An electronics plant moves circuit-board magazines by trolley between the loaders and unloaders of its surface-mount lines. Operators lose time to it, and a late magazine stops a line. The plant needs a driverless vehicle that carries one magazine, finds its own way through the hall, and passes the magazine in or out at its side with a powered conveyor. The machines stand close along the aisles, so the vehicle must close the last 50 mm to a station sideways, without turning. People walk the same aisles. Operators must be able to stop the vehicle, read its state and push it away when it is dead. Plant fitters service it with a hoist and hand tools.

| Need | Target or limit |
|---|---|
| Volume | 60 a year |
| Payload | 50 kg |
| Magazine | 320 to 360 mm across, up to 440 mm long in the transfer direction, 565 mm high |
| Transfer height | 850 to 965 mm, including the 940 to 965 mm of IPC-SMEMA-9851 |
| Change from travelling to transfer height | 15 s at most |
| Vehicle size | 1,650 long, 680 wide, 1,550 mm high at most |
| Empty mass | 400 kg at most |
| Speed | 40 m/min straight ahead |
| Floor | 3 per cent slopes, flat within 5 mm |
| Work between charges | 4 h |
| Plant charger, beside the route | 48 V, 2,400 W |
| Safety | ISO 3691-4 |
| Environment | indoor, electrostatically protected area |
| Cost | €20,000 to build; dedicated tooling €6,000 in all |

## Design

**What the loads come to**

I size the running gear for the limit of 400 kg plus 50 kg. That is 450 × 9.81 / 4 = 1.1 kN a wheel. The conveyor and its carriage come to about 36 kg, so the lift raises 86 kg, or 844 N. The hardest moment is a transfer at line height, when the magazine's weight sits at one end of the belts.

**Moving sideways in a narrow aisle**

Two driven wheels with castors are cheaper, but cannot close a gap sideways. Steered drive units can, but each needs a second servo. I choose four 203 mm mecanum wheels, rated 200 kg each, with antistatic rollers.

At the 680 mm limit about 220 mm remains inboard of each wheel's mounting face. A straight drive needs 140 for the motor and about 100 for a 40:1 reducer, so it doesn't fit. A right-angle reducer turns the motor along the vehicle.

- Need: slope, rolling drag of 3 per cent and 0.5 m/s² take 132 + 132 + 225 = 490 N, or 12 N·m a wheel.
- Given: 1.27 N·m × 40 × 0.9 = 46 N·m. At 3,000 rpm the wheel makes 75 rpm, or 48 m/min.
- Hard braking at 4.8 m/s²: with the centre of mass taken at 0.55 m, each front wheel carries 450 × 4.8 × 0.55 / (2 × 1.07) = 0.55 kN more, so it brakes with 450 × 4.8 / 4 × 1.65 / 1.1 = 810 N. That is 82 N·m, against the reducer's 110 peak.
- Tilt on the reducer: 1.1 kN × 58 mm = 64 N·m at rest. In hard braking a front wheel's 1.65 kN makes 96 N·m, and the rollers' sideways thrust adds up to 810 N × 0.1015 m = 82 N·m. That makes about 178 N·m, against 190, which is too close on an assumed centre of mass. Its height has to be measured, and a reducer with a higher tilt rating chosen if it lies higher.

**Keeping four wheels on the floor**

Mecanum drive fails when a wheel loses grip, so each reducer sits on a swing arm with a coil spring. The spring gives 68 N/mm at 225 mm from the pivot. At the wheel, 150 mm out, that is 68 × (225/150)² = 153 N/mm. A 5 mm dip under one wheel leaves 1.25 mm of twist at each wheel, or 190 N. The wheel can rise 10 mm and drop 4.4 mm. The rubber tip pads stand 14 mm above the floor.

The arm turns on two dry bushes. At rest, the wheel's offset loads the outer one with about 2.7 kN, or 9 MPa on 20 × 15 mm. The arm is milled from S235 plate, with pivot bore and reducer pilot cut in one set-up so that the axles stay parallel.

**Lifting from one side**

I carry the magazine low, with belts at 342 mm, and raise it 635 mm to 977. A scissor lift would have to fold into the 139 mm between chassis and conveyor. With two stages of 620 mm arms it starts at 6.4°, where a horizontal actuator needs 844 × 2 / tan 6.4° = 15 kN. Masts at both ends would need two synchronised screws, which the cost aim doesn't favour.

One mast in the front cabinet, with two arms reaching into the bay, needs only the load's 844 N from its 20 × 5 ball screw. A 400 W servo gives 1.27 × 2π × 0.9 / 0.005 = 1.4 kN. It is keyed in line with the screw, so no belt lies between brake and load. At 600 rpm the lift moves at 50 mm/s. I estimate the screw's whirling limit at 830 rpm, still to be tested.

The cantilever moment, from the conveyor's middle to the screw, is 844 N × 0.297 m = 250 N·m. Four size 20 carriages, 180 mm apart in height, take about 0.7 kN each, and another 0.35 kN sideways with the payload at one belt end, against a rating of 17.8 kN. One arm then carries about 705 N at 255 mm. Its root is 84 × 12 mm less a 24 mm cable slot, and sees about 20 MPa. Rail seats and carriage lanes are milled after welding.

**Passing the magazine**

Two 45 mm toothed belts slide on acetal beds. Friction takes 490 × 0.3 × 0.032 m = 4.7 N·m, and the 60 W gear motor gives 7.2. The side guides adjust from 366 to 326 mm apart. A spring-raised pin at each end holds the load, so the belts need no brake. Under hard braking a 320 mm magazine with its weight at half height would tip at 160/283 = 0.57 g, and the vehicle reaches 0.49 g. A top-heavy one would fall against the bay wall, (447 − 320) / 2 = 64 mm away; whether the 1.5 mm sheet and the boards take that blow is to be tested, and the wall stiffened if not.

**Two cabinets and a bay**

The front cabinet is 581 mm long and holds mast and electrics. The bay is 447 mm, and the rear cabinet 432 mm with the battery. The lift motor's top is at 1,252 mm, under a roof at 1,368.

The battery is lithium iron phosphate, 48 V and 60 Ah, or 2.9 kWh. Four hours at an assumed mean of 500 W take 2.0 kWh. Two silver-plated copper contacts low on the left side take the charger's 50 A.

**Making sixty a year**

€6,000 of tooling rules out moulded covers and castings. The chassis is sawn S235 channel and bar with laser-cut plates, welded in a fixture and drilled afterwards. Cabinets are 1.5 mm DC01, laser cut, folded and welded. Each fascia's sides are folded before its knee. Bearing housing, pins and posts are turned. Conveyor cheeks are laser-cut aluminium with bored seats. Side guides are stainless steel.

Motors, reducers, wheels, rails, screw, scanners, safety edges, light curtains and controls are bought.

**Leads across moving joints**

Trunks run down both sides of the electrics plate and along the side rails under covers. Motor leads have slack at each swing arm. An energy chain of 38 mm bend radius follows the lift. Leads to the modules end in keyed plugs, so these come off without cutting.

**Building and servicing**

1. Weld, drill and coat the chassis; fit its sensors and harness.
2. Bolt in each axle plate from below with two finished wheel modules.
3. Bolt down the finished mast, then electrics and battery.
4. Lower the cabinets on dowels and screw them from below.
5. Fit the bay walls, then the conveyor.

For wheel service, four M12 eyes go into the cabinet posts, the vehicle is hoisted and set down on stands, and an axle plate is let down on a jack after four motor plugs and six screws. The battery slides out through the rear door.

**Check against the brief**

- Volume: met in principle; every process suits 60 a year.
- Payload 50 kg: met by calculation for lift, conveyor and wheels, but not yet shown for the reducers' tilt. At the 400 kg limit an emergency stop puts about 1.65 kN on a front wheel, against 200 × 9.81 = 1.96 kN; a wheel rated 150 kg would be 12 per cent over. That and the corner weights are to be tested. The stronger wheel's width, drawn as 80 mm, and its price are to be checked.
- Magazine: met; guides suit 320 to 360 mm, and the pins leave 460 mm. The bay is open above, and the raised magazine's top stands at 977 + 565 = 1,542 mm.
- Transfer height: met by calculation. The belts reach 977 mm, and the upper switch trips near 973, 8 mm above the highest line. Springs and mast can give about 3 mm under a load at a belt's end. The upper buffers are therefore 20 mm high; with 25 mm, as at the foot, the switch would trip near 968 and leave nothing to spare.
- Height change: met; 623 / 50 = 12.5 s plus ramps.
- Size: met; 1,500 × 612 × 1,368 mm over safety edges, charging contacts and screw heads. The flank edges still to come may stand out (680 − 600) / 2 = 40 mm a side at most, or less if the gap at a station demands it.
- Mass: to be tested. The parts add up to about 342 kg, which leaves 58 for what is still to come.
- Speed: met; 48 m/min available.
- Slope and floor: met by calculation.
- Sideways approach: missed until the flanks have safety edges, though the layout allows it. The scanners don't cover the flanks, so sideways speed is held to 0.05 m/s. The wheels can still press a hand on a station with all that the floor grips, 450 × 4.8 = 2.2 kN, so both flanks need safety edges. Their run and depth have to be worked out, so that the charging contacts stay free and the magazine can still cross the gap left at a station.
- Operators: missed for a flat battery, otherwise met in layout, with a stop button and a light bar at each end, a touchscreen, and a key switch that opens the four wheel brakes for pushing. The push has to overcome 132 N of rolling drag on the level and the drag of four 40:1 reducers, which is still to be measured. With a flat battery, a hand charger must feed that switch; a small 24 V reserve battery must take over this task, of a size still to be worked out.
- Four hours: to be tested.
- Charger: met; 48 V × 50 A = 2,400 W.
- ISO 3691-4: missed. From 40 m/min the vehicle needs 0.667² / (2 × 4.8) = 46 mm to stop, and the safety edge can yield less than 15. The scanners must slow it before contact. They must be safety scanners of performance level d that also give the contours for navigation, not the obstacle scanners chosen; the larger recesses have to be worked out. The drawn vehicle has no safety scanners, flank edges or reserve battery yet; without the first two it must not be built.
- Electrostatic protection: to be tested; belts and rollers are antistatic.
- Cost: not costed; quotes have to be set against the €20,000, and those for the welding fixture and other tooling against the €6,000. Folded and welded steel, one mast and bought drives serve it; the safety scanners, flank edges and stronger wheels count against it.

One weakness stays open: the springs have no damper or lock. A magazine at a belt's end rolls the body about 0.25°, which moves the raised belts about 4 mm sideways. Either the gap at a station must allow for that, or the swing arms need a lock during transfer; this has to be settled before release.

design.py (build123d, millimetres) builds the pieces and their assembly, and ends with product, the parts list, where each made piece names the folder of its shop programs. Its other words: bodies: what moves as one, the first standing still; joins: how the copies of a body hold; joints: a tree, each at 0 in the pose drawn; stops: copies that meet at the end of a range; couples: gears, screws, belts and cables; rolls: how it runs on the floor; springs: their two ends; cables: drawn only; order: each copy with the way it comes from, and how far; show: about six seconds of the product at work; along: threaded on before the wire is fixed; bends: pressed aside as the other moves; carries: the load of its use; yearly: how many are made in a year; spec: the ratings, loads, sizes and flows of such a product; drives: what moves each axis; tools: tool points with their payload. Part 1 of 5:

FILE: design.py
"""SMT conveyor transport AGV: four mecanum wheels, a ball-screw lift and a twin-belt conveyor between two cabinets."""
import math
from functools import cache

from build123d import *


# Body. x points to the console, y across. The rear end is the front end turned about z
HALF_L, HALF_W, TOP_Z = 730, 300, 1368
SKIRT_Z, DECK_Z, CHASSIS_Z, SOFFIT_Z, KNEE_Z = 20, 107, 120, 178, 1030
RECESS_X, BROW_X, SLOPE, CORNER_R = 648, 565, 32, 24
FRONT_BAY, REAR_BAY = 149, 298  # from the middle of the vehicle to each bay wall
SLOPE_L = (HALF_L - BROW_X) / math.sin(math.radians(SLOPE))
BROW_Z = KNEE_Z + SLOPE_L * math.cos(math.radians(SLOPE))
MITRE = math.tan(math.radians(SLOPE / 2))
BAY_X = (FRONT_BAY - REAR_BAY) / 2

# Chassis
RAIL_W, RAIL_T, CAP_T, WALL_T = 30, 4, 4, 3
RAIL_H, RAIL_HALF, RAIL_Z = CHASSIS_Z - SKIRT_Z, RECESS_X - WALL_T, (SKIRT_Z + CHASSIS_Z) / 2
FLOOR_T, WELL_X, WELL_Y = 3, 428, 181  # floor, and where it and the axle plates leave room for the wheels
FLOOR_Z = SKIRT_Z + FLOOR_T
PAD_T, PAD_X0, PAD_X1, PAD_HALF, PAD_GAP = 10, 280, 643, 205, 3  # axle plates: each drops out with its two wheel modules
PAD_Z, PAD_OPENING = SKIRT_Z + PAD_T, (335, 590, 95)
MEMBER_W, MEMBER_H, MEMBER_XS, MEMBER_SCREW_YS = 25, 35, (135, 295, -295), (-150, -60, 60, 150)  # cross members; the first two carry the mast
BAR_W, BAR_L, BAR_SCREW_YS = 30, 260, (-110, 110)  # end bars
BAR_X = RAIL_HALF - BAR_W / 2
AXLE_SCREWS = [(MEMBER_XS[1], y) for y in MEMBER_SCREW_YS] + [(BAR_X, y) for y in BAR_SCREW_YS]
EYE_X, EYE_Z, EYE_D, EYE_SCREWS = 73, 93, 22, [(-10, -16), (10, -16)]  # round openings of the docking sensors
TIP_X, TIP_Y, TIP_D, TIP_H, TIP_STUD = 630, 281, 38, 6, 10  # the pads stand 14 above the floor, 4 more than the wheels can rise
EDGE_L, EDGE_Z, EDGE_H, EDGE_OUT, EDGE_YS = 570, 44, 26, 20, (-210, -70, 70, 210)
CARRIER_T, CARRIER_W, CARRIER_L, LEAD_HOLE = 5, 18, 548, 8.5
DOVETAIL = [(2 - CARRIER_W / 2, 0), (CARRIER_W / 2 - 2, 0), (CARRIER_W / 2, CARRIER_T), (-CARRIER_W / 2, CARRIER_T)]
SCANNER_X, SCANNER_D, SCANNER_FLANGE, SCANNER_DEEP, SCANNER_PCD = 688, 50, 76, 40, 64
SCANNER_SCREWS = [(s * SCANNER_PCD / 2 * math.cos(math.radians(60)), t * SCANNER_PCD / 2 * math.sin(math.radians(60))) for s in (-1, 1) for t in (-1, 1)]
WALL_PORTS, WALL_PORT_D = [(0, 80), (110, 80)], 22  # cable ways to scanner and safety edge
CHARGE_X, CHARGE_L, CHARGE_H, CHARGE_T, CHARGE_Z = -200, 150, 70, 6, 68  # charging plate on the far side
CHARGE_POLES, CHARGE_SCREWS = (-30, 30), [(x, z) for x in (-65, 65) for z in (-25, 25)]
CONTACT_D, CONTACT_T, CONTACT_L, POLE_HOLE = 40, 4, 33, 25
CONTACT_BOSS, CONTACT_FLATS, CONTACT_NECK, CONTACT_SHOULDER, CONTACT_PLAY, INSULATOR_D, INSULATOR_BORE = 20, 16, 12.8, 20, 0.3, 24, 13
INSULATOR_PLAY = 0.15  # the sleeve ends short of the contact's shoulder, so that no plastic lies in the lug's clamp
INSULATOR_L = CONTACT_SHOULDER - CHARGE_T - INSULATOR_PLAY
CONTACT_NUT, CONTACT_WASHER, LUG_SHEET, LUG_OUT, LUG_L = 6.8, 1.6, 1.5, 16, 14  # M8 nut and washer, which press the angled cable lug on the copper
SHELF_X0, SHELF_X1, SHELF_HALF, SHELF_T, SHELF_Z = 330, 644, 266, 4, 222  # shelves over the wheels
PILLAR_D, PILLARS = 20, [(345, -235), (345, 235), (BAR_X, -70), (BAR_X, 70)]
SHELF_PORTS, SHELF_PORT = [(450, -110), (450, 0), (450, 110)], (100, 90, 15)
GYRO_AT, GYRO_SCREWS, GYRO_FOOT = (-170, -243), [(-34, 0), (34, 0)], 4  # inertial sensor
DUCT_Y, DUCT_FOOT, DUCT_HALF, DUCT_TOP_HALF, DUCT_GAP, DUCT_SCREWS = 210, 20, 192, 222, 1, [(-150, 199), (150, 199)]  # covers of harness and charging studs, from the middle of the bay
CURTAIN_X, CURTAIN_Y, CURTAIN_W, CURTAIN_DEEP, CURTAIN_H, CURTAIN_FOOT, CURTAIN_SCREWS = 213, 259, 14, 18, 125, 6, [(0, -29), (0, -15)]  # light curtains under both ends of the conveyor
ACCESS_D, DOWEL_D, DOWEL_L, DOWEL_X = 14, 6, 12, 60  # way up to the cabinets' screws, and the pins that place each cabinet

# Wheel modules. Their origin is the axle in the arm's outer face: x to the arm's tip, y outward. All
WHEEL_R, WHEEL_X, ARM_Y, WHEEL_OUT = 101.5, 535, 180, 44
ROLLERS, ROLLER_C, ROLLER_HALF, ROLLER_AXLE = 10, 84, 41, 8
ARM_L, ARM_W, WEB_T, WEB_HALF, BOSS_R = 150, 44, 14, 46, 25
LUG_X0, LUG_X1, LUG_T, LUG_HOLE, SPRING_X = 54, 97, 20, 20, 75
PILOT_D, PILOT_H, REDUCER_PCD, AXLE_D, AXLE_END, HUB_END = 80, 3, 100, 20, 46, 48
PILOT_PLAY, SHAFT_WAY = 0.05, 44
REDUCER_SCREWS = [(s * REDUCER_PCD / 8 ** 0.5, t * REDUCER_PCD / 8 ** 0.5) for s in (-1, 1) for t in (-1, 1)]
MOTOR_Y, MOTOR_X, WHEEL_RATIO = -126, -75, 40
MOTOR_W, MOTOR_L, MOTOR_FLANGE, MOTOR_PILOT, MOTOR_PCD, MOTOR_SHAFT, MOTOR_SHAFT_L = 60, 140, 7, 50, 70, 14, 30  # 60 mm servo flange
MOTOR_SCREWS = [(s * MOTOR_PCD / 8 ** 0.5, t * MOTOR_PCD / 8 ** 0.5) for s in (-1, 1) for t in (-1, 1)]
MOTOR_PLUGS, MOTOR_PLUG_OUT = [(-10, -122), (10, -122)], 37  # power with brake, and encoder
SEAT_T, SEAT_L, SEAT_W, CHEEK_T, CHEEK_W = 10, 96, 88, 12, 44
SEAT_X, SEAT_Y = WHEEL_X - ARM_L, ARM_Y - ARM_W / 2
SEAT_SCREWS = [(x, y) for x in (-35, 35) for y in (-31, 31)]
PIVOT_D, PIVOT_PLAY, BUSH_D, BUSH_L, BUSH_FLANGE, BUSH_T = 20, 0.04, 23, 16.5, 30, 1.5
CUT_PLAY = 0.3  # on each side of a cut or welded face
FORK_HALF = ARM_W / 2 + BUSH_T + CUT_PLAY
PIVOT_H, PIVOT_L, PIVOT_GROOVE, PIVOT_NOSE = WHEEL_R - PAD_Z - SEAT_T, 82, 15, 4
KEEPER_T, KEEPER_L, KEEPER_H, KEEPER_SCREWS = 4, 40, 18, [(-12, -17.5), (12, -17.5)]
POST_D, POST_NECK, POST_BORE, BUMP_GAP, DROOP_GAP = 26, 16, 11, 16, 7
SPRING_D, SPRING_WIRE, SPRING_COILS, SPRING_L, SPRING_FREE = 42, 6.5, 6, 80, 88  # 68 N/mm, 152 at the wheel: 50 kg on a belt's end rolls the body 0.25 degrees
POST_BASE, POST_TOP = WHEEL_R - LUG_T / 2 - DROOP_GAP - PAD_Z, DROOP_GAP + LUG_T + BUMP_GAP
SPRING_CAP_D, SPRING_CAP_T = 44, 8.5
BUMP, DROOP = (math.degrees(math.atan(gap / (ARM_L + SPRING_X + POST_D / 2))) for gap in (BUMP_GAP, DROOP_GAP))
WASHER_D, WASHER_T = 34, 5

# Cabinets
SKIN, SKIN_R, KNEE_R = 1.5, 1.5, 2.5  # the knee is a brake bend, tighter than the corners
RETURN, SEAM_W = 50, 24  # depth to which fascia and brow are folded back, and the strip behind their seam with the sides
TUBE, TUBE_T, TUBE_R, SILL_T = 30, 2, 3, 3
EYE_THREAD, EYE_BLOCK_H = 12, 30  # a thread for a DIN 580 lifting eye on top of each post
RIVET_HOLE, RIVET_HEAD = 6, 1  # M4 rivet nuts in the posts, on whose heads the bay walls lie
POST_Y, POST_IN = HALF_W - SKIN - TUBE / 2, SKIN + RIVET_HEAD
SHELL_GAP, WALL_GAP = 2, 1  # between chassis and welded shell, and round a bay wall
SILL_END = 640
SILL_PITCHES = {FRONT_BAY: (-180, 0, 180), REAR_BAY: (-110, 110)}
WALL_SCREW_ZS = [182 + 369 * k for k in range(4)]
ARCH_HALF, ARCH_Z = 267, 255  # opening at the foot of the rear bay wall
DOOR_W, DOOR_H, DOOR_Z, DOOR_DEEP, DOOR_GAP, DOOR_OPEN, DOOR_PIN_IN = 478, 770, 597, 22, 1.6, 100, 12
DOOR_FREE = 110  # the leaf would meet its opening here; the stay stops it sooner
DOOR_PIN_Y = DOOR_W / 2 + DOOR_GAP - DOOR_PIN_IN * math.tan(math.radians(DOOR_FREE / 2))
DOOR_RAIL_T, DOOR_RAIL_W, DOOR_RAIL_L = 5, 22, 500
STAY_T, STAY_R, STAY_W, STAY_SPINE, PEG_D = 6, 110, 24, (20, 300), 10  # door stay, and the screw head that ends its swing
STAY_ARC = DOOR_OPEN + math.degrees(math.asin((SKIN + DOOR_RAIL_W - DOOR_PIN_IN + PEG_D / 2) / STAY_R))
PEG_AT = (STAY_R * math.cos(math.radians(STAY_ARC)), STAY_R * math.sin(math.radians(STAY_ARC)))
LATCH_Y, LATCH_W, LATCH_H, LATCH_STUDS, LATCH_FLANGE, TONGUE_L = -180, 25, 65, (-39, 39), 2, 52
STRIKE_T, STRIKE_H, STRIKE_Y, STRIKE_LIP = 2, 80, -244, 22
PLUG_W, PLUG_L, PLUG_Y, PLUG_ZS, BROW_PLUG_Z = 9, 34, 268.5, (245, 601, 957), 1324
LIGHT_L, LIGHT_H, LIGHT_Z, LIGHT_STUDS, LENS_T = 396, 15, 1335, (-215, 215), 3
PANEL_W, PANEL_H, PANEL_T, PANEL_UP, PANEL_LAP = 480, 266, 2, 168, 20
PANEL_STUDS = [(x * (PANEL_W - PANEL_LAP) / 2, y * (PANEL_H - PANEL_LAP) / 2) for x in (-1, 0, 1) for y in (-1, 1)]
SCREEN_AT, SCREEN_W, SCREEN_H, SCREEN_T, SCREEN_RIM, SCREEN_DEEP = (-54, 0), 240, 162, 5, 12, 36
SCREEN_SCREWS = [(x * (SCREEN_W - 12) / 2, y * (SCREEN_H - 40) / 2) for x in (-1, 1) for y in (-1, 1)]
GREEN_AT, AMBER_AT, BLUE_AT, STOP_AT, SOCKET_AT, BUTTON_HOLE = (118, 57), (181, 57), (118, -57), (181, -57), (-205, 0), 22.3
ISOLATOR_AT, SOUNDER_AT, ANTENNA_AT, RELEASE_AT, INLET_AT, REAR_FAN_AT = (40, 0), (181, 57), (110, 70), (110, -70), (40, -70), (-120, 0)  # rear plate
FAN_W, FAN_T, FAN_PITCH, FAN_Z, FAN_IN, FAN_PLATE_W = 80, 25, 71.5, 1280, 6, 110
FAN_SCREWS = [(x * FAN_PITCH / 2, y * FAN_PITCH / 2) for x in (-1, 1) for y in (-1, 1)]

# Lift: two tapered arms reach into the bay from a mast in the front cabinet
STROKE, LEAD = 635, 5  # the belts rise to 977, above the 940 to 965 of an IPC-SMEMA-9851 line
PLATE_T, FOOT_X0, FOOT_X1, FOOT_HALF, FOOT_SCREW_Y, FOOT_WINDOW = 10, 120, 310, 208, 196, (245, 90, 230)
FOOT_Z = PAD_Z + MEMBER_H
BUFFER_D, BUFFER_H, TOP_BUFFER_H, BUFFER_Y = 20, 25, 20, 100
SKIM = 2  # milled off the rail pads and the carriage after welding; what stands beside the cut is the datum edge
CARRIAGE_X, CARRIAGE_T, CARRIAGE_HALF, CARRIAGE_H = 180, PLATE_T + SKIM, 202, 270
CARRIAGE_Z, CARRIAGE_BACK, BUFFER_X = FOOT_Z + PLATE_T + BUFFER_H, CARRIAGE_X + CARRIAGE_T, CARRIAGE_X + CARRIAGE_T / 2
EAR_HALF, EAR_Z, EAR_H, WINDOW_W, WINDOW_ZS, CLAMP_HOLES = 245, 165, 110, 240, ((122, 175), (265, 348)), [(y, z) for y in (-85, 85) for z in (195, 245)]
HEAD_Z, HEAD_X0, HEAD_X1, HEAD_HALF, HEAD_WINDOW = CARRIAGE_Z + CARRIAGE_H + STROKE + TOP_BUFFER_H, 162, 382, 192, (100, 60, 150)
GUIDE_L, GUIDE_Z, GUIDE_Y, GUIDE_W, GUIDE_H, GUIDE_PITCH, GUIDE_HOLES, GUIDE_SINK = 900, 550, 160, 20, 17.5, 60, 15, 8.5  # size 20 profile rail
GUIDE_ZS = [GUIDE_Z + GUIDE_PITCH * (k - (GUIDE_HOLES - 1) / 2) for k in range(GUIDE_HOLES)]
BLOCK_H, BLOCK_W, BLOCK_L, BLOCK_ZS, BLOCK_SCREWS = 30, 44, 77.5, (145, 325), [(a, b) for a in (-18, 18) for b in (-16, 16)]
MAST_X, MAST_W, MAST_T, MAST_R, RAIL_PAD_W = CARRIAGE_X + PLATE_T + BLOCK_H, 50, 4, 8, 30
MAST_MID = MAST_X + PLATE_T + MAST_W / 2
MAST_BACK = MAST_MID + MAST_W / 2
SCREW_X, SCREW_D, JOURNAL_D, SCREW_END_D, THREAD_L = 222, 20, 15, 12, 850  # it hangs from its bearings, and would whirl at 830 rpm; the lift turns it at 600
NUT_Z, NUT_D, NUT_L, NUT_FLANGE, NUT_FLAT, NUT_T, NUT_PCD = 200, 36, 51, 58, 44, 10, 47  # 20 x 5 flanged ball nut; it stays 142 below the bearings
NUT_SCREWS = [(NUT_PCD / 2 * math.sin(math.radians(a)), NUT_PCD / 2 * math.cos(math.radians(a))) for a in (0, 45, 135, 180, 225, 315)]
BRACKET_W, BRACKET_H, BRACKET_SCREWS = 86, 40, [(y, z) for y in (-35, 35) for z in (10, 30)]
LANES = [(-GUIDE_Y - BLOCK_W / 2 - SKIM, -GUIDE_Y + BLOCK_W / 2 + SKIM), (-BRACKET_W / 2 - SKIM, BRACKET_W / 2 + SKIM), (GUIDE_Y - BLOCK_W / 2 - SKIM, GUIDE_Y + BLOCK_W / 2)]
B6001, B7202 = (12, 28, 8), (15, 35, 11)  # bearings: bore, outside, width
PRESS, JOURNAL_PRESS = 0.02, 0.01  # interference of a pressed outer ring (N7) and inner ring (k5); more would pinch the balls
HOUSING_D, HOUSING_FLANGE, HOUSING_T, HOUSING_L, HOUSING_LIP, SPOT_D, SPOT_DEEP = 46, 109, 10, 20, 29, 111, 1
HOUSING_Z, HOUSING_SCREWS = HEAD_Z + PLATE_T - SPOT_DEEP, [(s * 33, t * 33) for s in (-1, 1) for t in (-1, 1)]
MOUNT_Z, MOUNT_D, MOUNT_H, MOUNT_SPIGOT, MOUNT_BORE, MOUNT_PORT = HOUSING_Z + HOUSING_T, 82, 68, 4, 31, 8
SHOULDER_Z = MOUNT_Z - MOUNT_SPIGOT - 2 * B7202[2]
COUPLING_D, COUPLING_L, COUPLING_HUB = 30, 50, 18
COUPLING_Z = MOUNT_Z + MOUNT_H - MOTOR_SHAFT_L + COUPLING_HUB - COUPLING_L
COUPLING_SCREWS = [(SCREW_END_D, COUPLING_HUB / 2), (MOTOR_SHAFT, COUPLING_L - COUPLING_HUB / 2)]  # the bore that each bears on, and its height
LIMIT_ZS, LIMIT_SCREW_XS, LIMIT_L = (130, HEAD_Z - TOP_BUFFER_H - 2), (243, 267), 82  # the upper switch trips between line height and the buffers
FORK_Y, FORK_T, FORK_TIP, FORK_ROOT_H, FORK_TIP_H = 225, 12, -282, 84, 36
SLOT_W, SLOT_TOP, BRUSH_W, BRUSH_T = 20, 925, 12, 3  # the slots pass no hand, and end 31 above the raised arms, so that no finger is sheared; brushes close them
RIB_W, RIB_T, RIB_Y, RIB_Z0, RIB_Z1 = 20, 2, 205, 150, 1190  # angles behind the bay wall, along its slots
WALL_STAY_W, WALL_STAY_H, WALL_STAY_T, WALL_STAY_Y, WALL_STAY_SCREW_Z = 22, 70, 6, 195, 132  # one under each rib
LOOP_Z, GLAND_D, GLAND_HOLE, NOTCH_L, NOTCH_H = 227, 20, 20.5, 85, 24  # the conveyor's cables pass the carriage in an M20 x 1.5 gland, and the wall inside the left arm
CHAIN_W, CHAIN_H, CHAIN_R, CHAIN_X, CHAIN_ZS, CHAIN_END_L, CHAIN_END_T, CHAIN_SCREWS = 24, 15, 38, 243, (190, 885), 30, 3, [(0, -8), (0, 8)]  # energy chain: its moving leg, and the heights of its ends
CHAIN_POST_W, CHAIN_POST_L = 25, CHAIN_X - CHAIN_H / 2 - CARRIAGE_BACK
TROUGH_X, TROUGH_Y, TROUGH_LIP = CHAIN_X + 2 * CHAIN_R + CHAIN_H / 2, FORK_Y + CHAIN_W / 2 + 2, 28

# Conveyor, for magazines 320 to 360 across and up to 440 long. Its origin is the middle of the tray's underside
TRAY_Z, TRAY_HALF_W, TRAY_HALF_L, TRAY_T, LIP_H = 259, 207, 298, 3, 26
TRAY_SCREW_XS, TRAY_PORT, JUNCTION_AT, JUNCTION_SCREWS = (-105, -50, 105), (60, 205), (60, 110), (-18, 18)
SHAFT_Y, SHAFT_Z, SHAFT_D, STRAND_X, STRAND_W, STRAND_TEETH, PULLEY_TEETH, PULLEY_W = 260, 50, 15, 165, 45, 124, 20, 50
DRIVE_SHAFT_D, DRIVE_SHAFT_CHAMFER = 20, 2.5  # it takes the pull of three belts; its chamfered shoulders touch only the inner rings
SIDE_T, SIDE_HALF, SIDE_TOP, SIDE_SCREW_YS = 10, 291, 78, (-200, -70, 70, 200)
SIDE_X = TRAY_HALF_W - SIDE_T
BED_W, BED_H, BED_L, BED_TOP, BED_SCREW_Z, BED_SCREW_YS = 55, 25, 440, 78.3, 63, (-180, -60, 60, 180)
BED_RAMP_L, BED_RAMP_H = 15, 3  # lead-in for the belt's teeth at both ends of a bed
FENCE_X, FENCE_TRAVEL = 183, 20  # each side guide is set 3 to 6 from the magazine, which then lies at least 14 on either belt
FENCE_T, FENCE_Z0, FENCE_Z1, FENCE_FLAT, FENCE_FLARE, FENCE_FOOT, FENCE_TAB = 2, 88, 120, 250, 30, 16, 40
FENCE_SCREW_X, FENCE_SCREW_Y, LEDGE_W, LEDGE_H, LEDGE_T, LEDGE_L = 193, 120, 25, 40, 4, 140  # its clamping screws, and the angles that they go into
COVER_HALF_W, COVER_HALF_L, COVER_Z, COVER_FOOT, COVER_FOOT_W = 138, 286, 75, 15.5, 80
COVER_SCREWS = [(x, y) for x in (-28, 28) for y in (-276.5, 276.5)]  # from below
GATE_Y, GATE_D, GATE_TOP, GATE_STROKE, GATE_H, GATE_SLOT, GATE_BASE = 236, 12, 96, 25, 64, 80, 10
GATE_SCREWS = [(x, y) for x in (-10, 10) for y in (-6, 23.5)]  # on both sides of the lift arm
STATION_AT, OVERHANG_AT, PRESENCE_AT, WATCH_Z, WATCH_SCREWS = (-103, -275), (-30, -GATE_Y), (JUNCTION_AT[0], 0), 36, (-5, 5)  # sensors of station and load
IDLER_D, IDLER_FLANGE, IDLER_RIM, IDLER_BORE, SLEEVE_D, SLEEVE_BORE, TAKE_UP = 56.4, 64, 2, 24, 16, 12.2, 3
IDLER_END, SLEEVE_L, SPACER_L = TRAY_HALF_W + 3, SIDE_X - STRAND_X - PULLEY_W / 2, PULLEY_W - 2 * B6001[2]
GEAR_D, GEAR_L, GEAR_X, GEAR_Z, GEAR_PILOT, GEAR_SHAFT, GEAR_SHAFT_L = 56, 150, 40, 38, 28, 12, 36  # gear motor
GEAR_SCREWS = [(s * 16, t * 16) for s in (-1, 1) for t in (-1, 1)]
GEAR_TEETH, GEAR_BELT, GEAR_SPAN, GEAR_BELT_X = 24, 72, 120, 65
GEAR_Y = -SHAFT_Y + math.sqrt(GEAR_SPAN ** 2 - (SHAFT_Z - GEAR_Z) ** 2)
GEAR_LEAN = -math.degrees(math.asin((SHAFT_Z - GEAR_Z) / GEAR_SPAN))
ANGLE_T, ANGLE_W, ANGLE_H, ANGLE_FOOT, ANGLE_SLOTS = 4, 110, 62, 30, [(-18, -41), (-18, 41)]
KEY_W, KEY_DEEP, KEY_LS = 6, 3.5, {"long": 40, "short": 20}  # DIN 6885 keys
KEY_XS = {"long": (-STRAND_X, STRAND_X), "short": (GEAR_BELT_X - 4,)}

# Belts: pitch, back, land, tooth depth, half the tooth at its tip and at its root
T10, HTD5 = (10, 1, 1, 2.5, 1.74, 2.65), (5, 1.17, 0.57, 2.06, 0.8, 1.4)
HTD_W, HTD_FACE, HTD_RIM, HTD_HUB, STRAND_HUB = 15, 17, 1.5, 8, 12

# Electrics. The backplate's origin is the middle of its face, x across, y up. All
BACK_X, BACK_W, BACK_T, BACK_DEEP, BACK_IN = 397, 470, 2, 40, 27
BACK_H = HEAD_Z + PLATE_T + BACK_T - SHELF_Z
BACK_Z, BACK_FOOT_YS, BACK_HEAD_YS = SHELF_Z + BACK_H / 2, (-180, 60, 180), (-85, 85)
DRIVE_W, DRIVE_H, DRIVE_D, DRIVE_Y, DRIVE_XS, DRIVE_SCREWS = 50, 140, 95, -240, (-160, -80, 0, 80, 160), (-82, 82)
DIN_L, DIN_W, DIN_H, DIN_YS, DIN_SCREWS = 420, 35, 7.5, (-40, 130), (-195, 0, 195)  # EN 60715 rail
POWER_XS = {"Breaker": -175, "Contactor": (-115, -60, -5), "Converter": 65, "Bus terminals": 150, "Converter fuse": 200}
LOGIC_XS = {"Safety relay": -165, "Controller": -53, "Conveyor driver": 50, "Wireless client": 100, "Logic terminals": 160}
COMPUTER_AT, COMPUTER_W, COMPUTER_H, COMPUTER_D, COMPUTER_SCREWS = (-110, 305), 150, 100, 55, [(x, y) for x in (-87, 87) for y in (-35, 35)]
BACK_NUTS = [(x, DRIVE_Y + y) for x in DRIVE_XS for y in DRIVE_SCREWS] + [(x, y) for x in DIN_SCREWS for y in DIN_YS] + [(COMPUTER_AT[0] + x, COMPUTER_AT[1] + y) for x, y in COMPUTER_SCREWS]
BOARD_AT, BOARD_W, BOARD_H, BOARD_T, BOARD_R, BOARD_UP, BOARD_SCREWS = (110, 305), 140, 90, 1.6, 3, 10, [(x, y) for x in (-65, 0, 65) for y in (-40, 40)]
BOARD_PLUGS = {"supply": (-48, -37), "bus": (-24, -37), "conveyor": (26, -37),
               **{name: (13 * k, 37) for k, name in zip((-4, -3, -2, -1, 1, 2, 3, 4), ("rear light", "rear fan", "sounder", "front fan", "front light", "blue", "green", "amber"))}}
LOOP_PORT = (205, 330)  # the conveyor's cables go through it to the energy chain
TIE_SLOT, TIE_SLOTS = (9, 4), [(x, y) for x in (-220, 220) for y in range(-370, 381, 150)]  # for the ties of the two trunks
UNIT_H, PORT_Z, PORT_H = 90, 50, 6  # height of the rail units; their terminals, out from the backplate and proud of the case
BATTERY_X, BATTERY_L, BATTERY_W, BATTERY_H, BATTERY_FOOT, BATTERY_SCREWS = 480, 270, 350, 280, 4, [(x, y) for x in (-90, 90) for y in (-190, 190)]  # it passes the door
BATTERY_POLES, POLE_H = [(60, -150), (60, -80), (60, 150), (60, 60)], 16  # keyed sockets: minus, plus, management, hand charger

# Threads and screws
PITCH = {3: 0.5, 4: 0.7, 5: 0.8, 6: 1, 8: 1.25, 10: 1.5, 12: 1.75}
CLEAR = {3: 3.4, 4: 4.5, 5: 5.5, 6: 6.6, 8: 9, 10: 11, 12: 13.5}
CAP_HEADS = {3: (5.5, 2.5), 4: (7, 3), 5: (8.5, 4), 6: (10, 5), 8: (13, 6), 10: (16, 8)}  # diameter, key
BUTTON_HEADS = {3: (5.7, 1.65, 2), 4: (7.6, 2.2, 2.5), 5: (9.5, 2.75, 3), 6: (10.5, 3.3, 4)}  # diameter, height, key
FIXING_HOLE, COUNTERBORE_D, COUNTERBORE_H, LEAD_IN = 7, 11, 6, 0.5  # M6 between weldments; recess of an M6 head; chamfer of a seat
SINK_D, STUD_HOLE = {4: 8.96, 5: 11.2, 8: 17.92}, 6  # ISO 10642 heads; hole round an M4 weld stud's flange
CLINCH_HOLE, CLINCH_BODY, STANDOFF_HOLE = {4: 5.4, 6: 8.7}, {4: (7.9, 2), 6: (11, 4)}, 4.2  # self-clinching nuts, wherever the sheet is thinner than the thread

LOW, HIGH = (Align.CENTER, Align.CENTER, Align.MIN), (Align.CENTER, Align.CENTER, Align.MAX)
UP, DOWN, FORE, AFT, LEFT, RIGHT = (0, 0, 1), (0, 0, -1), (1, 0, 0), (-1, 0, 0), (0, 1, 0), (0, -1, 0)
SIDES = (-1, 1)


def at(origin, way=UP, x=None):
    """A place whose z axis points the given way."""
    return Location(Plane(origin, x_dir=x, z_dir=way))


MOTOR_IN_MODULE = at((MOTOR_X, MOTOR_Y, 0), FORE, UP)


def tapped(d, depth):
    """A blind thread at each current location, drilled three pitches deeper."""
    Cylinder(d / 2, depth, align=HIGH, mode=Mode.SUBTRACT)
    Cylinder(round(d - PITCH[d], 1) / 2, depth + 3 * PITCH[d], align=HIGH, mode=Mode.SUBTRACT)


def bore(d, depth):
    Cylinder(d / 2, depth, align=HIGH, mode=Mode.SUBTRACT)


def seat(d, depth):
    """A bore with its lead-in."""
    bore(d, depth)
    Cone(d / 2, d / 2 + LEAD_IN, LEAD_IN, align=HIGH, mode=Mode.SUBTRACT)


def strip(points, t, r):
    """The section of a bent sheet: its middle line through the points, thickness t, inside radius r."""
    with BuildSketch() as section:
        with BuildLine():
            FilletPolyline(*points, radius=r + t / 2)
        trace(line_width=t)
    return section.sketch


def turned(points):
    """A solid of revolution about z from (radius, z) corners."""
    with BuildPart() as body:
        with BuildSketch(Plane.XZ):
            Polygon(*points, align=None)
        revolve(axis=Axis.Z)
    return body.part


def rod(d, z0, z1, lead_in=0.5):
    r = d / 2
    return turned([(0, z0), (r - lead_in, z0), (r, z0 + lead_in), (r, z1 - lead_in), (r - lead_in, z1), (0, z1)])


def box_tube(size, wall, r, length):
    with BuildPart() as tube:
        with BuildSketch():
            RectangleRounded(size, size, r)
            RectangleRounded(size - 2 * wall, size - 2 * wall, r - wall, mode=Mode.SUBTRACT)
        extrude(amount=length)
    return tube.part


def angle_bar(w, h, t, length):
    """Along x, with its heel on the axis."""
    with BuildPart() as angle:
        with BuildSketch(Plane.YZ):
            Rectangle(w, t, align=Align.MIN)
            Rectangle(t, h, align=Align.MIN)
        extrude(amount=length / 2, both=True)
    return angle.part


def pan(w, h, deep, t, r):
    """A sheet with its face on z = 0 and four flanges folded down."""
    with BuildPart() as sheet:
        for plane, span, length in ((Plane.XZ, w, h), (Plane.YZ, h, w)):
            with BuildSketch(plane):
                with Locations((0, -deep)):
                    RectangleRounded(span, 2 * deep, r + t)
                    RectangleRounded(span - 2 * t, 2 * (deep - t), r, mode=Mode.SUBTRACT)
                    Rectangle(span, deep, align=(Align.CENTER, Align.MIN), mode=Mode.INTERSECT)
            extrude(amount=length / 2 - t - r, both=True)
    return sheet.part


# ---------------------------------------------------------------- chassis
def sill_middle(bay):
    return (bay + POST_IN + TUBE + SILL_END) / 2


def sill_screw_xs(bay):
    return [sill_middle(bay) + x for x in SILL_PITCHES[bay]]


def side_rail(way):
    """Channel with its back on y = 0; way is 1 if its +x end is the front."""
    with BuildPart() as rail:
        with BuildSketch(Plane.YZ):
            Rectangle(RAIL_W, RAIL_H, align=(Align.MIN, Align.CENTER))
            with Locations((RAIL_T, 0)):
                Rectangle(RAIL_W, RAIL_H - 2 * RAIL_T, align=(Align.MIN, Align.CENTER), mode=Mode.SUBTRACT)
        extrude(amount=RAIL_HALF, both=True)
        for end, bay in ((way, FRONT_BAY), (-way, REAR_BAY)):
            with Locations(*[(end * x, HALF_W - POST_Y, RAIL_H / 2) for x in sill_screw_xs(bay)]):
                bore(FIXING_HOLE, RAIL_T)
                with Locations((0, 0, RAIL_T - RAIL_H)):
                    bore(ACCESS_D, RAIL_T)
            with Locations((end * sill_middle(bay) + DOWEL_X, HALF_W - POST_Y, RAIL_H / 2)):
                bore(DOWEL_D, RAIL_T)
        with Locations(*[at((s * TIP_X, HALF_W - TIP_Y, -RAIL_H / 2), DOWN) for s in SIDES]):
            bore(CLINCH_HOLE[6], RAIL_T)
        with BuildSketch(Plane.XZ):
            with Locations(*[(s * EYE_X, EYE_Z - RAIL_Z) for s in SIDES]):
                Circle(EYE_D / 2)
                with Locations(*EYE_SCREWS):
                    Circle(CLEAR[3] / 2)
            if way < 0:  # charging plate
                with Locations((-CHARGE_X, CHARGE_Z - RAIL_Z)):
                    with Locations(*[(x, 0) for x in CHARGE_POLES]):
                        Circle(POLE_HOLE / 2)
                    with Locations(*CHARGE_SCREWS):
                        Circle(2)
        extrude(amount=-RAIL_T, mode=Mode.SUBTRACT)
    return rail.part


def make_right_rail():
    return side_rail(1)


def make_left_rail():
    return side_rail(-1)


@cache
def make_floor():
    with BuildPart() as floor:
        with BuildSketch():
            Rectangle(2 * WELL_X, 2 * (HALF_W - RAIL_W))
            with GridLocations(2 * WELL_X, 0, 2, 1):
                RectangleRounded(2 * (WELL_X - PAD_X0 + PAD_GAP), 2 * (PAD_HALF + PAD_GAP), 5, mode=Mode.SUBTRACT)
            with Locations(GYRO_AT):
                with Locations(*GYRO_SCREWS):
                    Circle(2, mode=Mode.SUBTRACT)
            with Locations(*[(BAY_X + x, s * y) for s in SIDES for x, y in DUCT_SCREWS]):
                Circle(2, mode=Mode.SUBTRACT)
        extrude(amount=FLOOR_T)
    return floor.part


@cache
def make_cross_member():
    with BuildPart() as bar:
        Box(MEMBER_W, 2 * (HALF_W - RAIL_T), MEMBER_H, align=LOW)
        with Locations(*[(0, s * FOOT_SCREW_Y, MEMBER_H) for s in SIDES]):
            tapped(8, 18)
        with Locations(*[at((0, y, 0), DOWN) for y in MEMBER_SCREW_YS]):
            tapped(8, 14)
    return bar.part


@cache
def make_end_bar():
    with BuildPart() as bar:
        Box(BAR_W, BAR_L, MEMBER_H, align=LOW)
        with Locations(*[at((0, y, 0), DOWN) for y in BAR_SCREW_YS]):
            tapped(8, 14)
    return bar.part


@cache
def make_recess_wall():
    with BuildPart() as wall:
        with BuildSketch():
            Rectangle(2 * HALF_W, RAIL_H, align=(Align.CENTER, Align.MIN))
            Rectangle(2 * (HALF_W - SKIN - SHELL_GAP), SOFFIT_Z - SKIRT_Z, align=(Align.CENTER, Align.MIN))
            with Locations(*[(y, z - SKIRT_Z) for y, z in WALL_PORTS]):
                Circle(WALL_PORT_D / 2, mode=Mode.SUBTRACT)
        extrude(amount=WALL_T)
    return wall.part


@cache
def make_end_cap():
    x, y = -CAP_T / 2, HALF_W - CAP_T / 2
    with BuildPart() as cap:
        extrude(strip([(RECESS_X - HALF_L, -y), (x, -y), (x, y), (RECESS_X - HALF_L, y)], CAP_T, CORNER_R - CAP_T), amount=DECK_Z - SKIRT_Z, dir=UP)
        with Locations(*[at((0, y, EDGE_Z - SKIRT_Z), FORE) for y in EDGE_YS]):
            bore(4, CAP_T)
        with Locations(at((0, WALL_PORTS[1][0], EDGE_Z - SKIRT_Z), FORE)):
            bore(LEAD_HOLE, CAP_T)  # lead of the safety edge
    return cap.part


def nose(length, half, r):
    """A plan from x = 0 to length, with its two far corners rounded."""
    with BuildSketch() as plan:
        Rectangle(length, 2 * half, align=(Align.MIN, Align.CENTER))
        fillet(plan.vertices().group_by(Axis.X)[-1], r)
    return plan.sketch


@cache
def make_end_deck():
    with BuildPart() as deck:
        extrude(nose(HALF_L - CAP_T - RECESS_X, HALF_W - CAP_T, CORNER_R - CAP_T), amount=WALL_T)
        with Locations((SCANNER_X - RECESS_X, 0, WALL_T)):
            Hole(SCANNER_D / 2 + 0.5)
            with Locations(*SCANNER_SCREWS):
                Hole(CLEAR[3] / 2)
    return deck.part


@cache
def make_axle_plate():
    """x from the middle of the vehicle."""
    step, (x0, x1, open_half) = SEAT_X + SEAT_L / 2 + 7, PAD_OPENING
    half = [(PAD_X0, PAD_HALF), (step, PAD_HALF), (step, WELL_Y), (PAD_X1, WELL_Y)]
    with BuildPart() as plate:
        with BuildSketch() as plan:
            Polygon(*[(x, -y) for x, y in half], *reversed(half), align=None)
            fillet(plan.vertices(), 6)
            with Locations(((x0 + x1) / 2, 0)):
                RectangleRounded(x1 - x0, 2 * open_half, 25, mode=Mode.SUBTRACT)
            with Locations(*[(SEAT_X + x, s * SEAT_Y + y) for s in SIDES for x, y in SEAT_SCREWS]):
                Circle(4, mode=Mode.SUBTRACT)
            with Locations(*[(WHEEL_X + SPRING_X, s * SEAT_Y) for s in SIDES]):
                Circle(5, mode=Mode.SUBTRACT)
        extrude(amount=PAD_T)
        with Locations(*[at((x, y, 0), DOWN) for x, y in AXLE_SCREWS]):
            CounterSinkHole(CLEAR[8] / 2, SINK_D[8] / 2, counter_sink_angle=90)
    return plate.part


def pillar_on(z):
    with BuildPart() as pillar:
        Cylinder(PILLAR_D / 2, SHELF_Z - SHELF_T - z, align=HIGH)
        tapped(5, 14)
    return pillar.part


@cache
def make_pillar():
    return pillar_on(FLOOR_Z)


@cache
def make_short_pillar():
    return pillar_on(PAD_Z + MEMBER_H)


@cache
def make_shelf():
    """Covers a pair of wheels, and carries the backplate or the battery, which slides out over its flush screws."""
    with BuildPart() as shelf:
        with BuildSketch():
            RectangleRounded(SHELF_X1 - SHELF_X0, 2 * SHELF_HALF, 8, align=(Align.MIN, Align.CENTER))
            with Locations((-SHELF_X0, 0)):
                with Locations(*[(BACK_X - BACK_IN, y) for y in BACK_FOOT_YS], *[(BATTERY_X + x, y) for x, y in BATTERY_SCREWS]):
                    Circle(CLINCH_HOLE[6] / 2, mode=Mode.SUBTRACT)
                with Locations(*SHELF_PORTS):
                    RectangleRounded(*SHELF_PORT, mode=Mode.SUBTRACT)
        extrude(amount=SHELF_T)
        with Locations(*[(x - SHELF_X0, y, SHELF_T) for x, y in PILLARS]):
            CounterSinkHole(CLEAR[5] / 2, SINK_D[5] / 2, counter_sink_angle=90)
    return shelf.part


@cache
def make_duct_cover():
    """Shuts the harness in against a side rail, flush with its top. The origin is the floor under the middle of the bay."""
    y, low, top, edge = DUCT_Y + SKIN / 2, FLOOR_Z + SKIN / 2, CHASSIS_Z - SKIN / 2, HALF_W - RAIL_W - DUCT_GAP
    with BuildPart() as cover:
        extrude(Plane.YZ * strip([(DUCT_Y - DUCT_FOOT, low), (y, low), (y, top), (edge, top)], SKIN, SKIN_R), amount=DUCT_HALF, both=True)
        with BuildSketch(Plane.XY.offset(CHASSIS_Z)):
            with Locations((0, edge)):
                Rectangle(2 * DUCT_TOP_HALF, edge - DUCT_Y - 4 * SKIN, align=(Align.CENTER, Align.MAX))
        extrude(amount=-SKIN)
        with Locations(*[(s * CURTAIN_X, CURTAIN_Y, CHASSIS_Z) for s in SIDES]):
            bore(LEAD_HOLE, SKIN)
            with Locations(*CURTAIN_SCREWS):
                bore(CLEAR[3], SKIN)
        with Locations(*[(x, y, FLOOR_Z + SKIN) for x, y in DUCT_SCREWS]):
            bore(CLEAR[4], SKIN)
    return cover.part


def make_edge_carrier():
    """Dovetail bar that the safety edge snaps over."""
    with BuildPart() as bar:
        with BuildSketch(Plane.YZ):
            Polygon(*DOVETAIL, align=None)
        extrude(amount=CARRIER_L / 2, both=True)
        with Locations(*[(y, 0, CARRIER_T) for y in EDGE_YS]):
            CounterSinkHole(CLEAR[4] / 2, SINK_D[4] / 2, counter_sink_angle=90)
        with Locations((WALL_PORTS[1][0], 0, CARRIER_T)):
            Hole(LEAD_HOLE / 2)
    return bar.part


def contact_boss(play):
    """Its two flats keep a contact from turning in the charging plate."""
    with BuildSketch() as boss:
        Circle((CONTACT_BOSS + play) / 2)
        Rectangle(CONTACT_D, CONTACT_FLATS + play, mode=Mode.INTERSECT)
    return boss.sketch


def make_charging_plate():
    with BuildPart() as plate:
        with BuildSketch():
            RectangleRounded(CHARGE_L, CHARGE_H, 8)
            with Locations(*[(x, 0) for x in CHARGE_POLES]):
                add(contact_boss(CONTACT_PLAY), mode=Mode.SUBTRACT)
            with Locations(*CHARGE_SCREWS):
                Circle(CLEAR[4] / 2, mode=Mode.SUBTRACT)
        extrude(amount=CHARGE_T)
    return plate.part


@cache
def make_charging_contact():
    """The cable lug lies on the shoulder of its neck."""
    r, neck = CONTACT_D / 2, CONTACT_NECK / 2
    with BuildPart() as contact:
        add(turned([(0, -CONTACT_L), (3, -CONTACT_L), (4, 1 - CONTACT_L), (4, -CONTACT_SHOULDER), (neck, -CONTACT_SHOULDER), (neck, 0),
                    (r, 0), (r, CONTACT_T - 1), (r - 1, CONTACT_T), (0, CONTACT_T)]))
        extrude(contact_boss(0), amount=CONTACT_PLAY - CHARGE_T)
    return contact.part


@cache
def make_contact_sleeve():
    """Lines the hole in the side rail, and holds the cable lug 10 off the steel."""
    with BuildPart() as sleeve:
        Cylinder(INSULATOR_D / 2, INSULATOR_L, align=LOW)
        Hole(INSULATOR_BORE / 2)
    return sleeve.part


# ---------------------------------------------------------------- suspension
@cache
def make_swing_arm():
    """Symmetric about z = 0, so that one arm serves all four corners."""
    with BuildPart() as arm:
        with BuildSketch(Plane.XZ) as web:
            Polygon((-ARM_L, -BOSS_R), (-WEB_HALF, -WEB_HALF), (WEB_HALF, -WEB_HALF), (WEB_HALF, -LUG_T / 2), (LUG_X1, -LUG_T / 2), (LUG_X1, LUG_T / 2),
                    (WEB_HALF, LUG_T / 2), (WEB_HALF, WEB_HALF), (-WEB_HALF, WEB_HALF), (-ARM_L, BOSS_R), align=None)
            fillet(web.vertices().filter_by_position(Axis.X, -WEB_HALF, WEB_HALF), LUG_X0 - WEB_HALF)
        extrude(amount=WEB_T)
        with BuildSketch(Plane.XZ):
            with Locations((-ARM_L, 0)):
                Circle(BOSS_R)
            with Locations((LUG_X0, 0)):
                Rectangle(LUG_X1 - LUG_X0, LUG_T, align=(Align.MIN, Align.CENTER))
        extrude(amount=ARM_W)
        with Locations(at((-ARM_L, 0, 0), LEFT), at((-ARM_L, -ARM_W, 0), RIGHT)):
            seat(BUSH_D, ARM_W)
        with Locations(at((0, -WEB_T, 0), RIGHT)):
            seat(PILOT_D + PILOT_PLAY, PILOT_H + 1)
            bore(SHAFT_WAY, WEB_T)
        with Locations(*[at((x, 0, z), LEFT) for x, z in REDUCER_SCREWS]):
            bore(CLEAR[6], WEB_T)
            bore(COUNTERBORE_D, COUNTERBORE_H)
        with Locations((SPRING_X, -ARM_W / 2, LUG_T / 2)):
            bore(LUG_HOLE, LUG_T)
    return arm.part


@cache
def make_seat_plate():
    with BuildPart() as plate:
        with BuildSketch():
            RectangleRounded(SEAT_L, SEAT_W, 6)
            with Locations(*SEAT_SCREWS):
                Circle(CLEAR[8] / 2, mode=Mode.SUBTRACT)
        extrude(amount=SEAT_T)
    return plate.part


@cache
def make_seat_cheek():
    with BuildPart() as cheek:
        with BuildSketch():
            Circle(CHEEK_W / 2)
            Rectangle(CHEEK_W, PIVOT_H, align=(Align.CENTER, Align.MAX))
            Circle(PIVOT_D / 2, mode=Mode.SUBTRACT)
            with Locations(*KEEPER_SCREWS):
                Circle(2.5, mode=Mode.SUBTRACT)
        extrude(amount=CHEEK_T)
    return cheek.part


@cache
def make_pivot_pin():
    """The groove for the keeper begins at z = 0."""
    with BuildPart() as pin:
        add(rod(PIVOT_D - PIVOT_PLAY, KEEPER_T + PIVOT_NOSE - PIVOT_L, KEEPER_T + PIVOT_NOSE, 1))
        with BuildSketch():
            Circle(PIVOT_D / 2)
            Circle(PIVOT_GROOVE / 2, mode=Mode.SUBTRACT)
        extrude(amount=KEEPER_T + 2 * CUT_PLAY, mode=Mode.SUBTRACT)
    return pin.part


@cache
def make_keeper():
    with BuildPart() as keeper:
        with BuildSketch():
            with Locations((0, -PIVOT_GROOVE / 2 - CUT_PLAY)):
                RectangleRounded(KEEPER_L, KEEPER_H, 2, align=(Align.CENTER, Align.MAX))
            with Locations(*KEEPER_SCREWS):
                Circle(CLEAR[5] / 2, mode=Mode.SUBTRACT)
        extrude(amount=KEEPER_T)
    return keeper.part


@cache
def make_spring_post():
    """Its shoulder limits the wheel's droop."""
    top, r, neck = POST_BASE + POST_TOP, POST_D / 2, POST_NECK / 2
    return turned([(POST_BORE / 2, 0), (r, 0), (r, POST_BASE), (neck, POST_BASE), (neck, top - 0.5), (neck - 0.5, top), (POST_BORE / 2, top)])


@cache
def make_spring_cap():
    """Its sleeve guides the spring and limits the wheel's rise."""
    end, r, rim = BUMP_GAP - SPRING_L, POST_D / 2, SPRING_CAP_D / 2
    return turned([(POST_BORE / 2, end), (r, end), (r, 0), (rim, 0), (rim, SPRING_CAP_T - 1), (rim - 1, SPRING_CAP_T), (POST_BORE / 2, SPRING_CAP_T)])


@cache
def make_spring():
    with BuildPart() as spring:
        Cylinder(SPRING_D / 2, SPRING_L, align=LOW)
        Hole(SPRING_D / 2 - SPRING_WIRE)
    return spring.part


@cache
def make_wheel_washer():
    with BuildPart() as washer:
        Cylinder(WASHER_D / 2, WASHER_T, align=LOW)
        Hole(CLEAR[8] / 2)
    return washer.part


# ---------------------------------------------------------------- cabinets
def hood(start, end):
    """A length of front sheet with both sides folded back: x across, y along it, its face on z = 0.
    start and end are (y at the face, y at the side panels): the two differ at a mitre."""
    with BuildPart() as skin:
        with BuildSketch(Plane.XZ.offset(20 - start[0])) as plan:
            RectangleRounded(2 * HALF_W, 2 * RETURN, CORNER_R, align=(Align.CENTER, Align.MAX))
        extrude(amount=start[0] - end[0] - 40)
        with BuildSketch(Plane.YZ):
            Polygon((start[1], -RETURN), (end[1], -RETURN), (end[0], 0), (start[0], 0), align=None)
        extrude(amount=HALF_W, both=True, mode=Mode.INTERSECT)
    outside = [f for f in skin.faces() if f.normal_at().Z > 0.5 or abs(f.normal_at().X) > 0.99]
    with BuildPart() as sheet:
        thicken(outside, amount=-SKIN)
    return sheet.part


@cache
def make_fascia():
    """Door frame and console slope in one sheet; the origin is the knee. Its mitres are welded shut and ground."""
    back, side = (KNEE_R + SKIN) * MITRE, RETURN * MITRE
    slope = Plane.XY.rotated((-SLOPE, 0, 0))
    with BuildPart() as fascia:
        add(hood((SOFFIT_Z - KNEE_Z,) * 2, (-back, -side - 0.2)))
        add(slope * hood((back, side + 0.2), (SLOPE_L, SLOPE_L + side)))
        with BuildSketch(Plane.XZ.offset(back)):
            Rectangle(2 * (HALF_W - CORNER_R), SKIN, align=(Align.CENTER, Align.MAX))
        revolve(axis=Axis((0, -back, -KNEE_R - SKIN), AFT), revolution_arc=SLOPE)
        with BuildSketch():
            with Locations((0, DOOR_Z - KNEE_Z)):
                RectangleRounded(DOOR_W + 2 * DOOR_GAP, DOOR_H + 2 * DOOR_GAP, 1.5)
            with Locations(*[(s * PLUG_Y, z - KNEE_Z) for s in SIDES for z in PLUG_ZS]):
                SlotOverall(PLUG_L, PLUG_W, rotation=90)
        extrude(amount=-SKIN, mode=Mode.SUBTRACT)
        with BuildSketch(slope):
            with Locations((0, PANEL_UP)):
                RectangleRounded(PANEL_W - 2 * PANEL_LAP, PANEL_H - 2 * PANEL_LAP, 5)
                with Locations(*PANEL_STUDS):
                    Circle(STUD_HOLE / 2)
        extrude(amount=-SKIN, mode=Mode.SUBTRACT)
    return fascia.part


@cache
def make_brow():
    with BuildPart() as brow:
        add(hood((0, -RETURN * MITRE), (TOP_Z - BROW_Z,) * 2))
        with BuildSketch():
            with Locations((0, LIGHT_Z - BROW_Z)):
                RectangleRounded(LIGHT_L, LIGHT_H, 5)
            with Locations(*[(s * PLUG_Y, BROW_PLUG_Z - BROW_Z) for s in SIDES]):
                SlotOverall(PLUG_L, PLUG_W, rotation=90)
        extrude(amount=-SKIN, mode=Mode.SUBTRACT)
    return brow.part


def seam(depth, z0, z1):
    """The line up a cabinet's side at this depth behind fascia, slope and brow: x from the middle of the vehicle, y from the floor."""
    return [(HALF_L - depth, z0), (HALF_L - depth, KNEE_Z - depth * MITRE), (BROW_X - depth, BROW_Z - depth * MITRE), (BROW_X - depth, z1)]


def side_panel(bay):
    with BuildPart() as panel:
        with BuildSketch():
            Polygon((bay, CHASSIS_Z), (RECESS_X, CHASSIS_Z), (RECESS_X, SOFFIT_Z), *seam(RETURN, SOFFIT_Z, TOP_Z), (bay, TOP_Z), align=None)
        extrude(amount=SKIN)
    return panel.part


@cache
def make_seam_strip():
    """Fascia, brow and side are spot welded to it, which holds them flush."""
    z0, z1 = SOFFIT_Z + 2 * SKIN, TOP_Z - 2 * SKIN
    with BuildPart() as lap:
        with BuildSketch():
            Polygon(*seam(RETURN - SEAM_W / 2, z0, z1), *reversed(seam(RETURN + SEAM_W / 2, z0, z1)), align=None)
        extrude(amount=SKIN)
    return lap.part


@cache
def make_front_side():
    return side_panel(FRONT_BAY)


@cache
def make_rear_side():
    return side_panel(REAR_BAY)


def roof(bay):
    with BuildPart() as sheet:
        extrude(nose(BROW_X - bay - 2 * SKIN, HALF_W - SKIN, CORNER_R - SKIN), amount=SKIN)
        with Locations(*[(POST_IN + TUBE / 2 - SKIN, s * POST_Y, SKIN) for s in SIDES]):
            bore(CLEAR[EYE_THREAD], SKIN)
    return sheet.part


def make_front_roof():
    return roof(FRONT_BAY)


def make_rear_roof():
    return roof(REAR_BAY)


@cache
def make_soffit():
    with BuildPart() as sheet:
        extrude(nose(HALF_L - SKIN - RECESS_X - SHELL_GAP, HALF_W - SKIN, CORNER_R - SKIN), amount=SKIN)
    return sheet.part


@cache
def make_frame_post():
    with BuildPart() as post:
        add(box_tube(TUBE, TUBE_T, TUBE_R, TOP_Z - SKIN - EYE_BLOCK_H - CHASSIS_Z))
        with Locations(*[at((-TUBE / 2, 0, z - CHASSIS_Z), AFT) for z in WALL_SCREW_ZS]):
            bore(RIVET_HOLE, TUBE_T)
    return post.part


@cache
def make_lifting_block():
    with BuildPart() as block:
        Box(TUBE, TUBE, EYE_BLOCK_H, align=HIGH)
        Hole(EYE_THREAD / 2)
    return block.part


@cache
def make_frame_rail():
    return box_tube(TUBE, TUBE_T, TUBE_R, 2 * POST_Y - TUBE)

def sill(bay):
    with BuildPart() as angle:
        add(angle_bar(TUBE, TUBE, SILL_T, SILL_END - bay - POST_IN - TUBE))
        with Locations(*[(x, TUBE / 2, SILL_T) for x in SILL_PITCHES[bay]]):
            bore(CLINCH_HOLE[6], SILL_T)
        with Locations((DOWEL_X, TUBE / 2, SILL_T)):
            bore(CLEAR[DOWEL_D], SILL_T)
    return angle.part


@cache
def make_front_sill():
    return sill(FRONT_BAY)


@cache
def make_rear_sill():
    return sill(REAR_BAY)


def bay_wall():
    """x across, y from the floor."""
    with BuildSketch() as wall:
        with Locations((0, CHASSIS_Z + WALL_GAP)):
            Rectangle(2 * (HALF_W - SKIN - WALL_GAP), TOP_Z - CHASSIS_Z - WALL_GAP, align=(Align.CENTER, Align.MIN))
        with Locations(*[(s * POST_Y, z) for s in SIDES for z in WALL_SCREW_ZS]):
            Circle(CLEAR[5] / 2, mode=Mode.SUBTRACT)
    return wall.sketch


def fan_vent():
    with BuildSketch() as vent:
        for k in range(-3, 4):
            with Locations((0, 10 * k)):
                SlotOverall(round(2 * math.sqrt(38 ** 2 - (10 * k) ** 2)), 6)
    return vent.sketch


def make_fan_plate():
    """Hangs from the frame rail behind the bay wall's vent; the origin is the fan."""
    with BuildPart() as plate:
        with BuildSketch():
            with Locations((0, -FAN_PLATE_W / 2)):
                RectangleRounded(FAN_PLATE_W, TOP_Z - SKIN - TUBE - FAN_Z + FAN_PLATE_W / 2, 3, align=(Align.CENTER, Align.MIN))
            Circle(FAN_W / 2 - 2, mode=Mode.SUBTRACT)
            with Locations(*FAN_SCREWS):
                Circle(CLEAR[4] / 2, mode=Mode.SUBTRACT)
        extrude(amount=PANEL_T)
    return plate.part


def make_front_wall():
    """It lifts off the arms."""
    with BuildPart() as wall:
        with BuildSketch():
            add(bay_wall())
            with GridLocations(2 * FORK_Y, 0, 2, 1):
                RectangleRounded(SLOT_W, 2 * SLOT_TOP, 3, mode=Mode.SUBTRACT)
            with Locations(*[(s * WALL_STAY_Y, WALL_STAY_SCREW_Z) for s in SIDES]):
                Circle(CLEAR[5] / 2, mode=Mode.SUBTRACT)
            with Locations((0, FAN_Z)):
                add(fan_vent(), mode=Mode.SUBTRACT)
        extrude(amount=SKIN)
    return wall.part


@cache
def make_wall_rib():
    return angle_bar(RIB_W, RIB_W, RIB_T, RIB_Z1 - RIB_Z0)


def make_rear_wall():
    with BuildPart() as wall:
        with BuildSketch():
            add(bay_wall())
            RectangleRounded(2 * ARCH_HALF, 2 * ARCH_Z, 3, mode=Mode.SUBTRACT)
        extrude(amount=SKIN)
    return wall.part


@cache
def make_door():
    with BuildPart() as door:
        add(pan(DOOR_W, DOOR_H, DOOR_DEEP, SKIN, SKIN_R))
        with BuildSketch():
            with Locations((LATCH_Y, 0)):
                Rectangle(LATCH_W + 0.6, LATCH_H + 0.6)
        extrude(amount=-SKIN, mode=Mode.SUBTRACT)
        with Locations(*[at((DOOR_PIN_Y, s * DOOR_H / 2, -DOOR_PIN_IN), (0, s, 0)) for s in SIDES]):
            bore(6.3, SKIN)
    return door.part


@cache
def make_door_rail():
    """Stiffens the door opening and takes a pivot screw; y = 0 lies on the fascia."""
    with BuildPart() as rail:
        with BuildSketch():
            Rectangle(DOOR_RAIL_L, DOOR_RAIL_W, align=(Align.CENTER, Align.MIN))
            with Locations((DOOR_PIN_Y, DOOR_PIN_IN - SKIN)):
                Circle(2.5, mode=Mode.SUBTRACT)
        extrude(amount=DOOR_RAIL_T)
    return rail.part


@cache
def make_door_stay():
    """Lies under the door's top flange, which its spine stiffens. The origin is the hinge: x toward the latch, y into the cabinet."""
    with BuildPart() as stay:
        with BuildSketch():
            with BuildLine():
                bow = CenterArc((0, 0), STAY_R, 3, STAY_ARC - 3)
            SlotArc(bow, STAY_W)
            with Locations((STAY_SPINE[0], SKIN + SKIN_R + 0.5 - DOOR_PIN_IN)):
                RectangleRounded(STAY_SPINE[1] - STAY_SPINE[0], DOOR_DEEP - 4, 3, align=Align.MIN)
            with Locations(PEG_AT):
                Circle(3, mode=Mode.SUBTRACT)
        extrude(amount=STAY_T)
    return stay.part
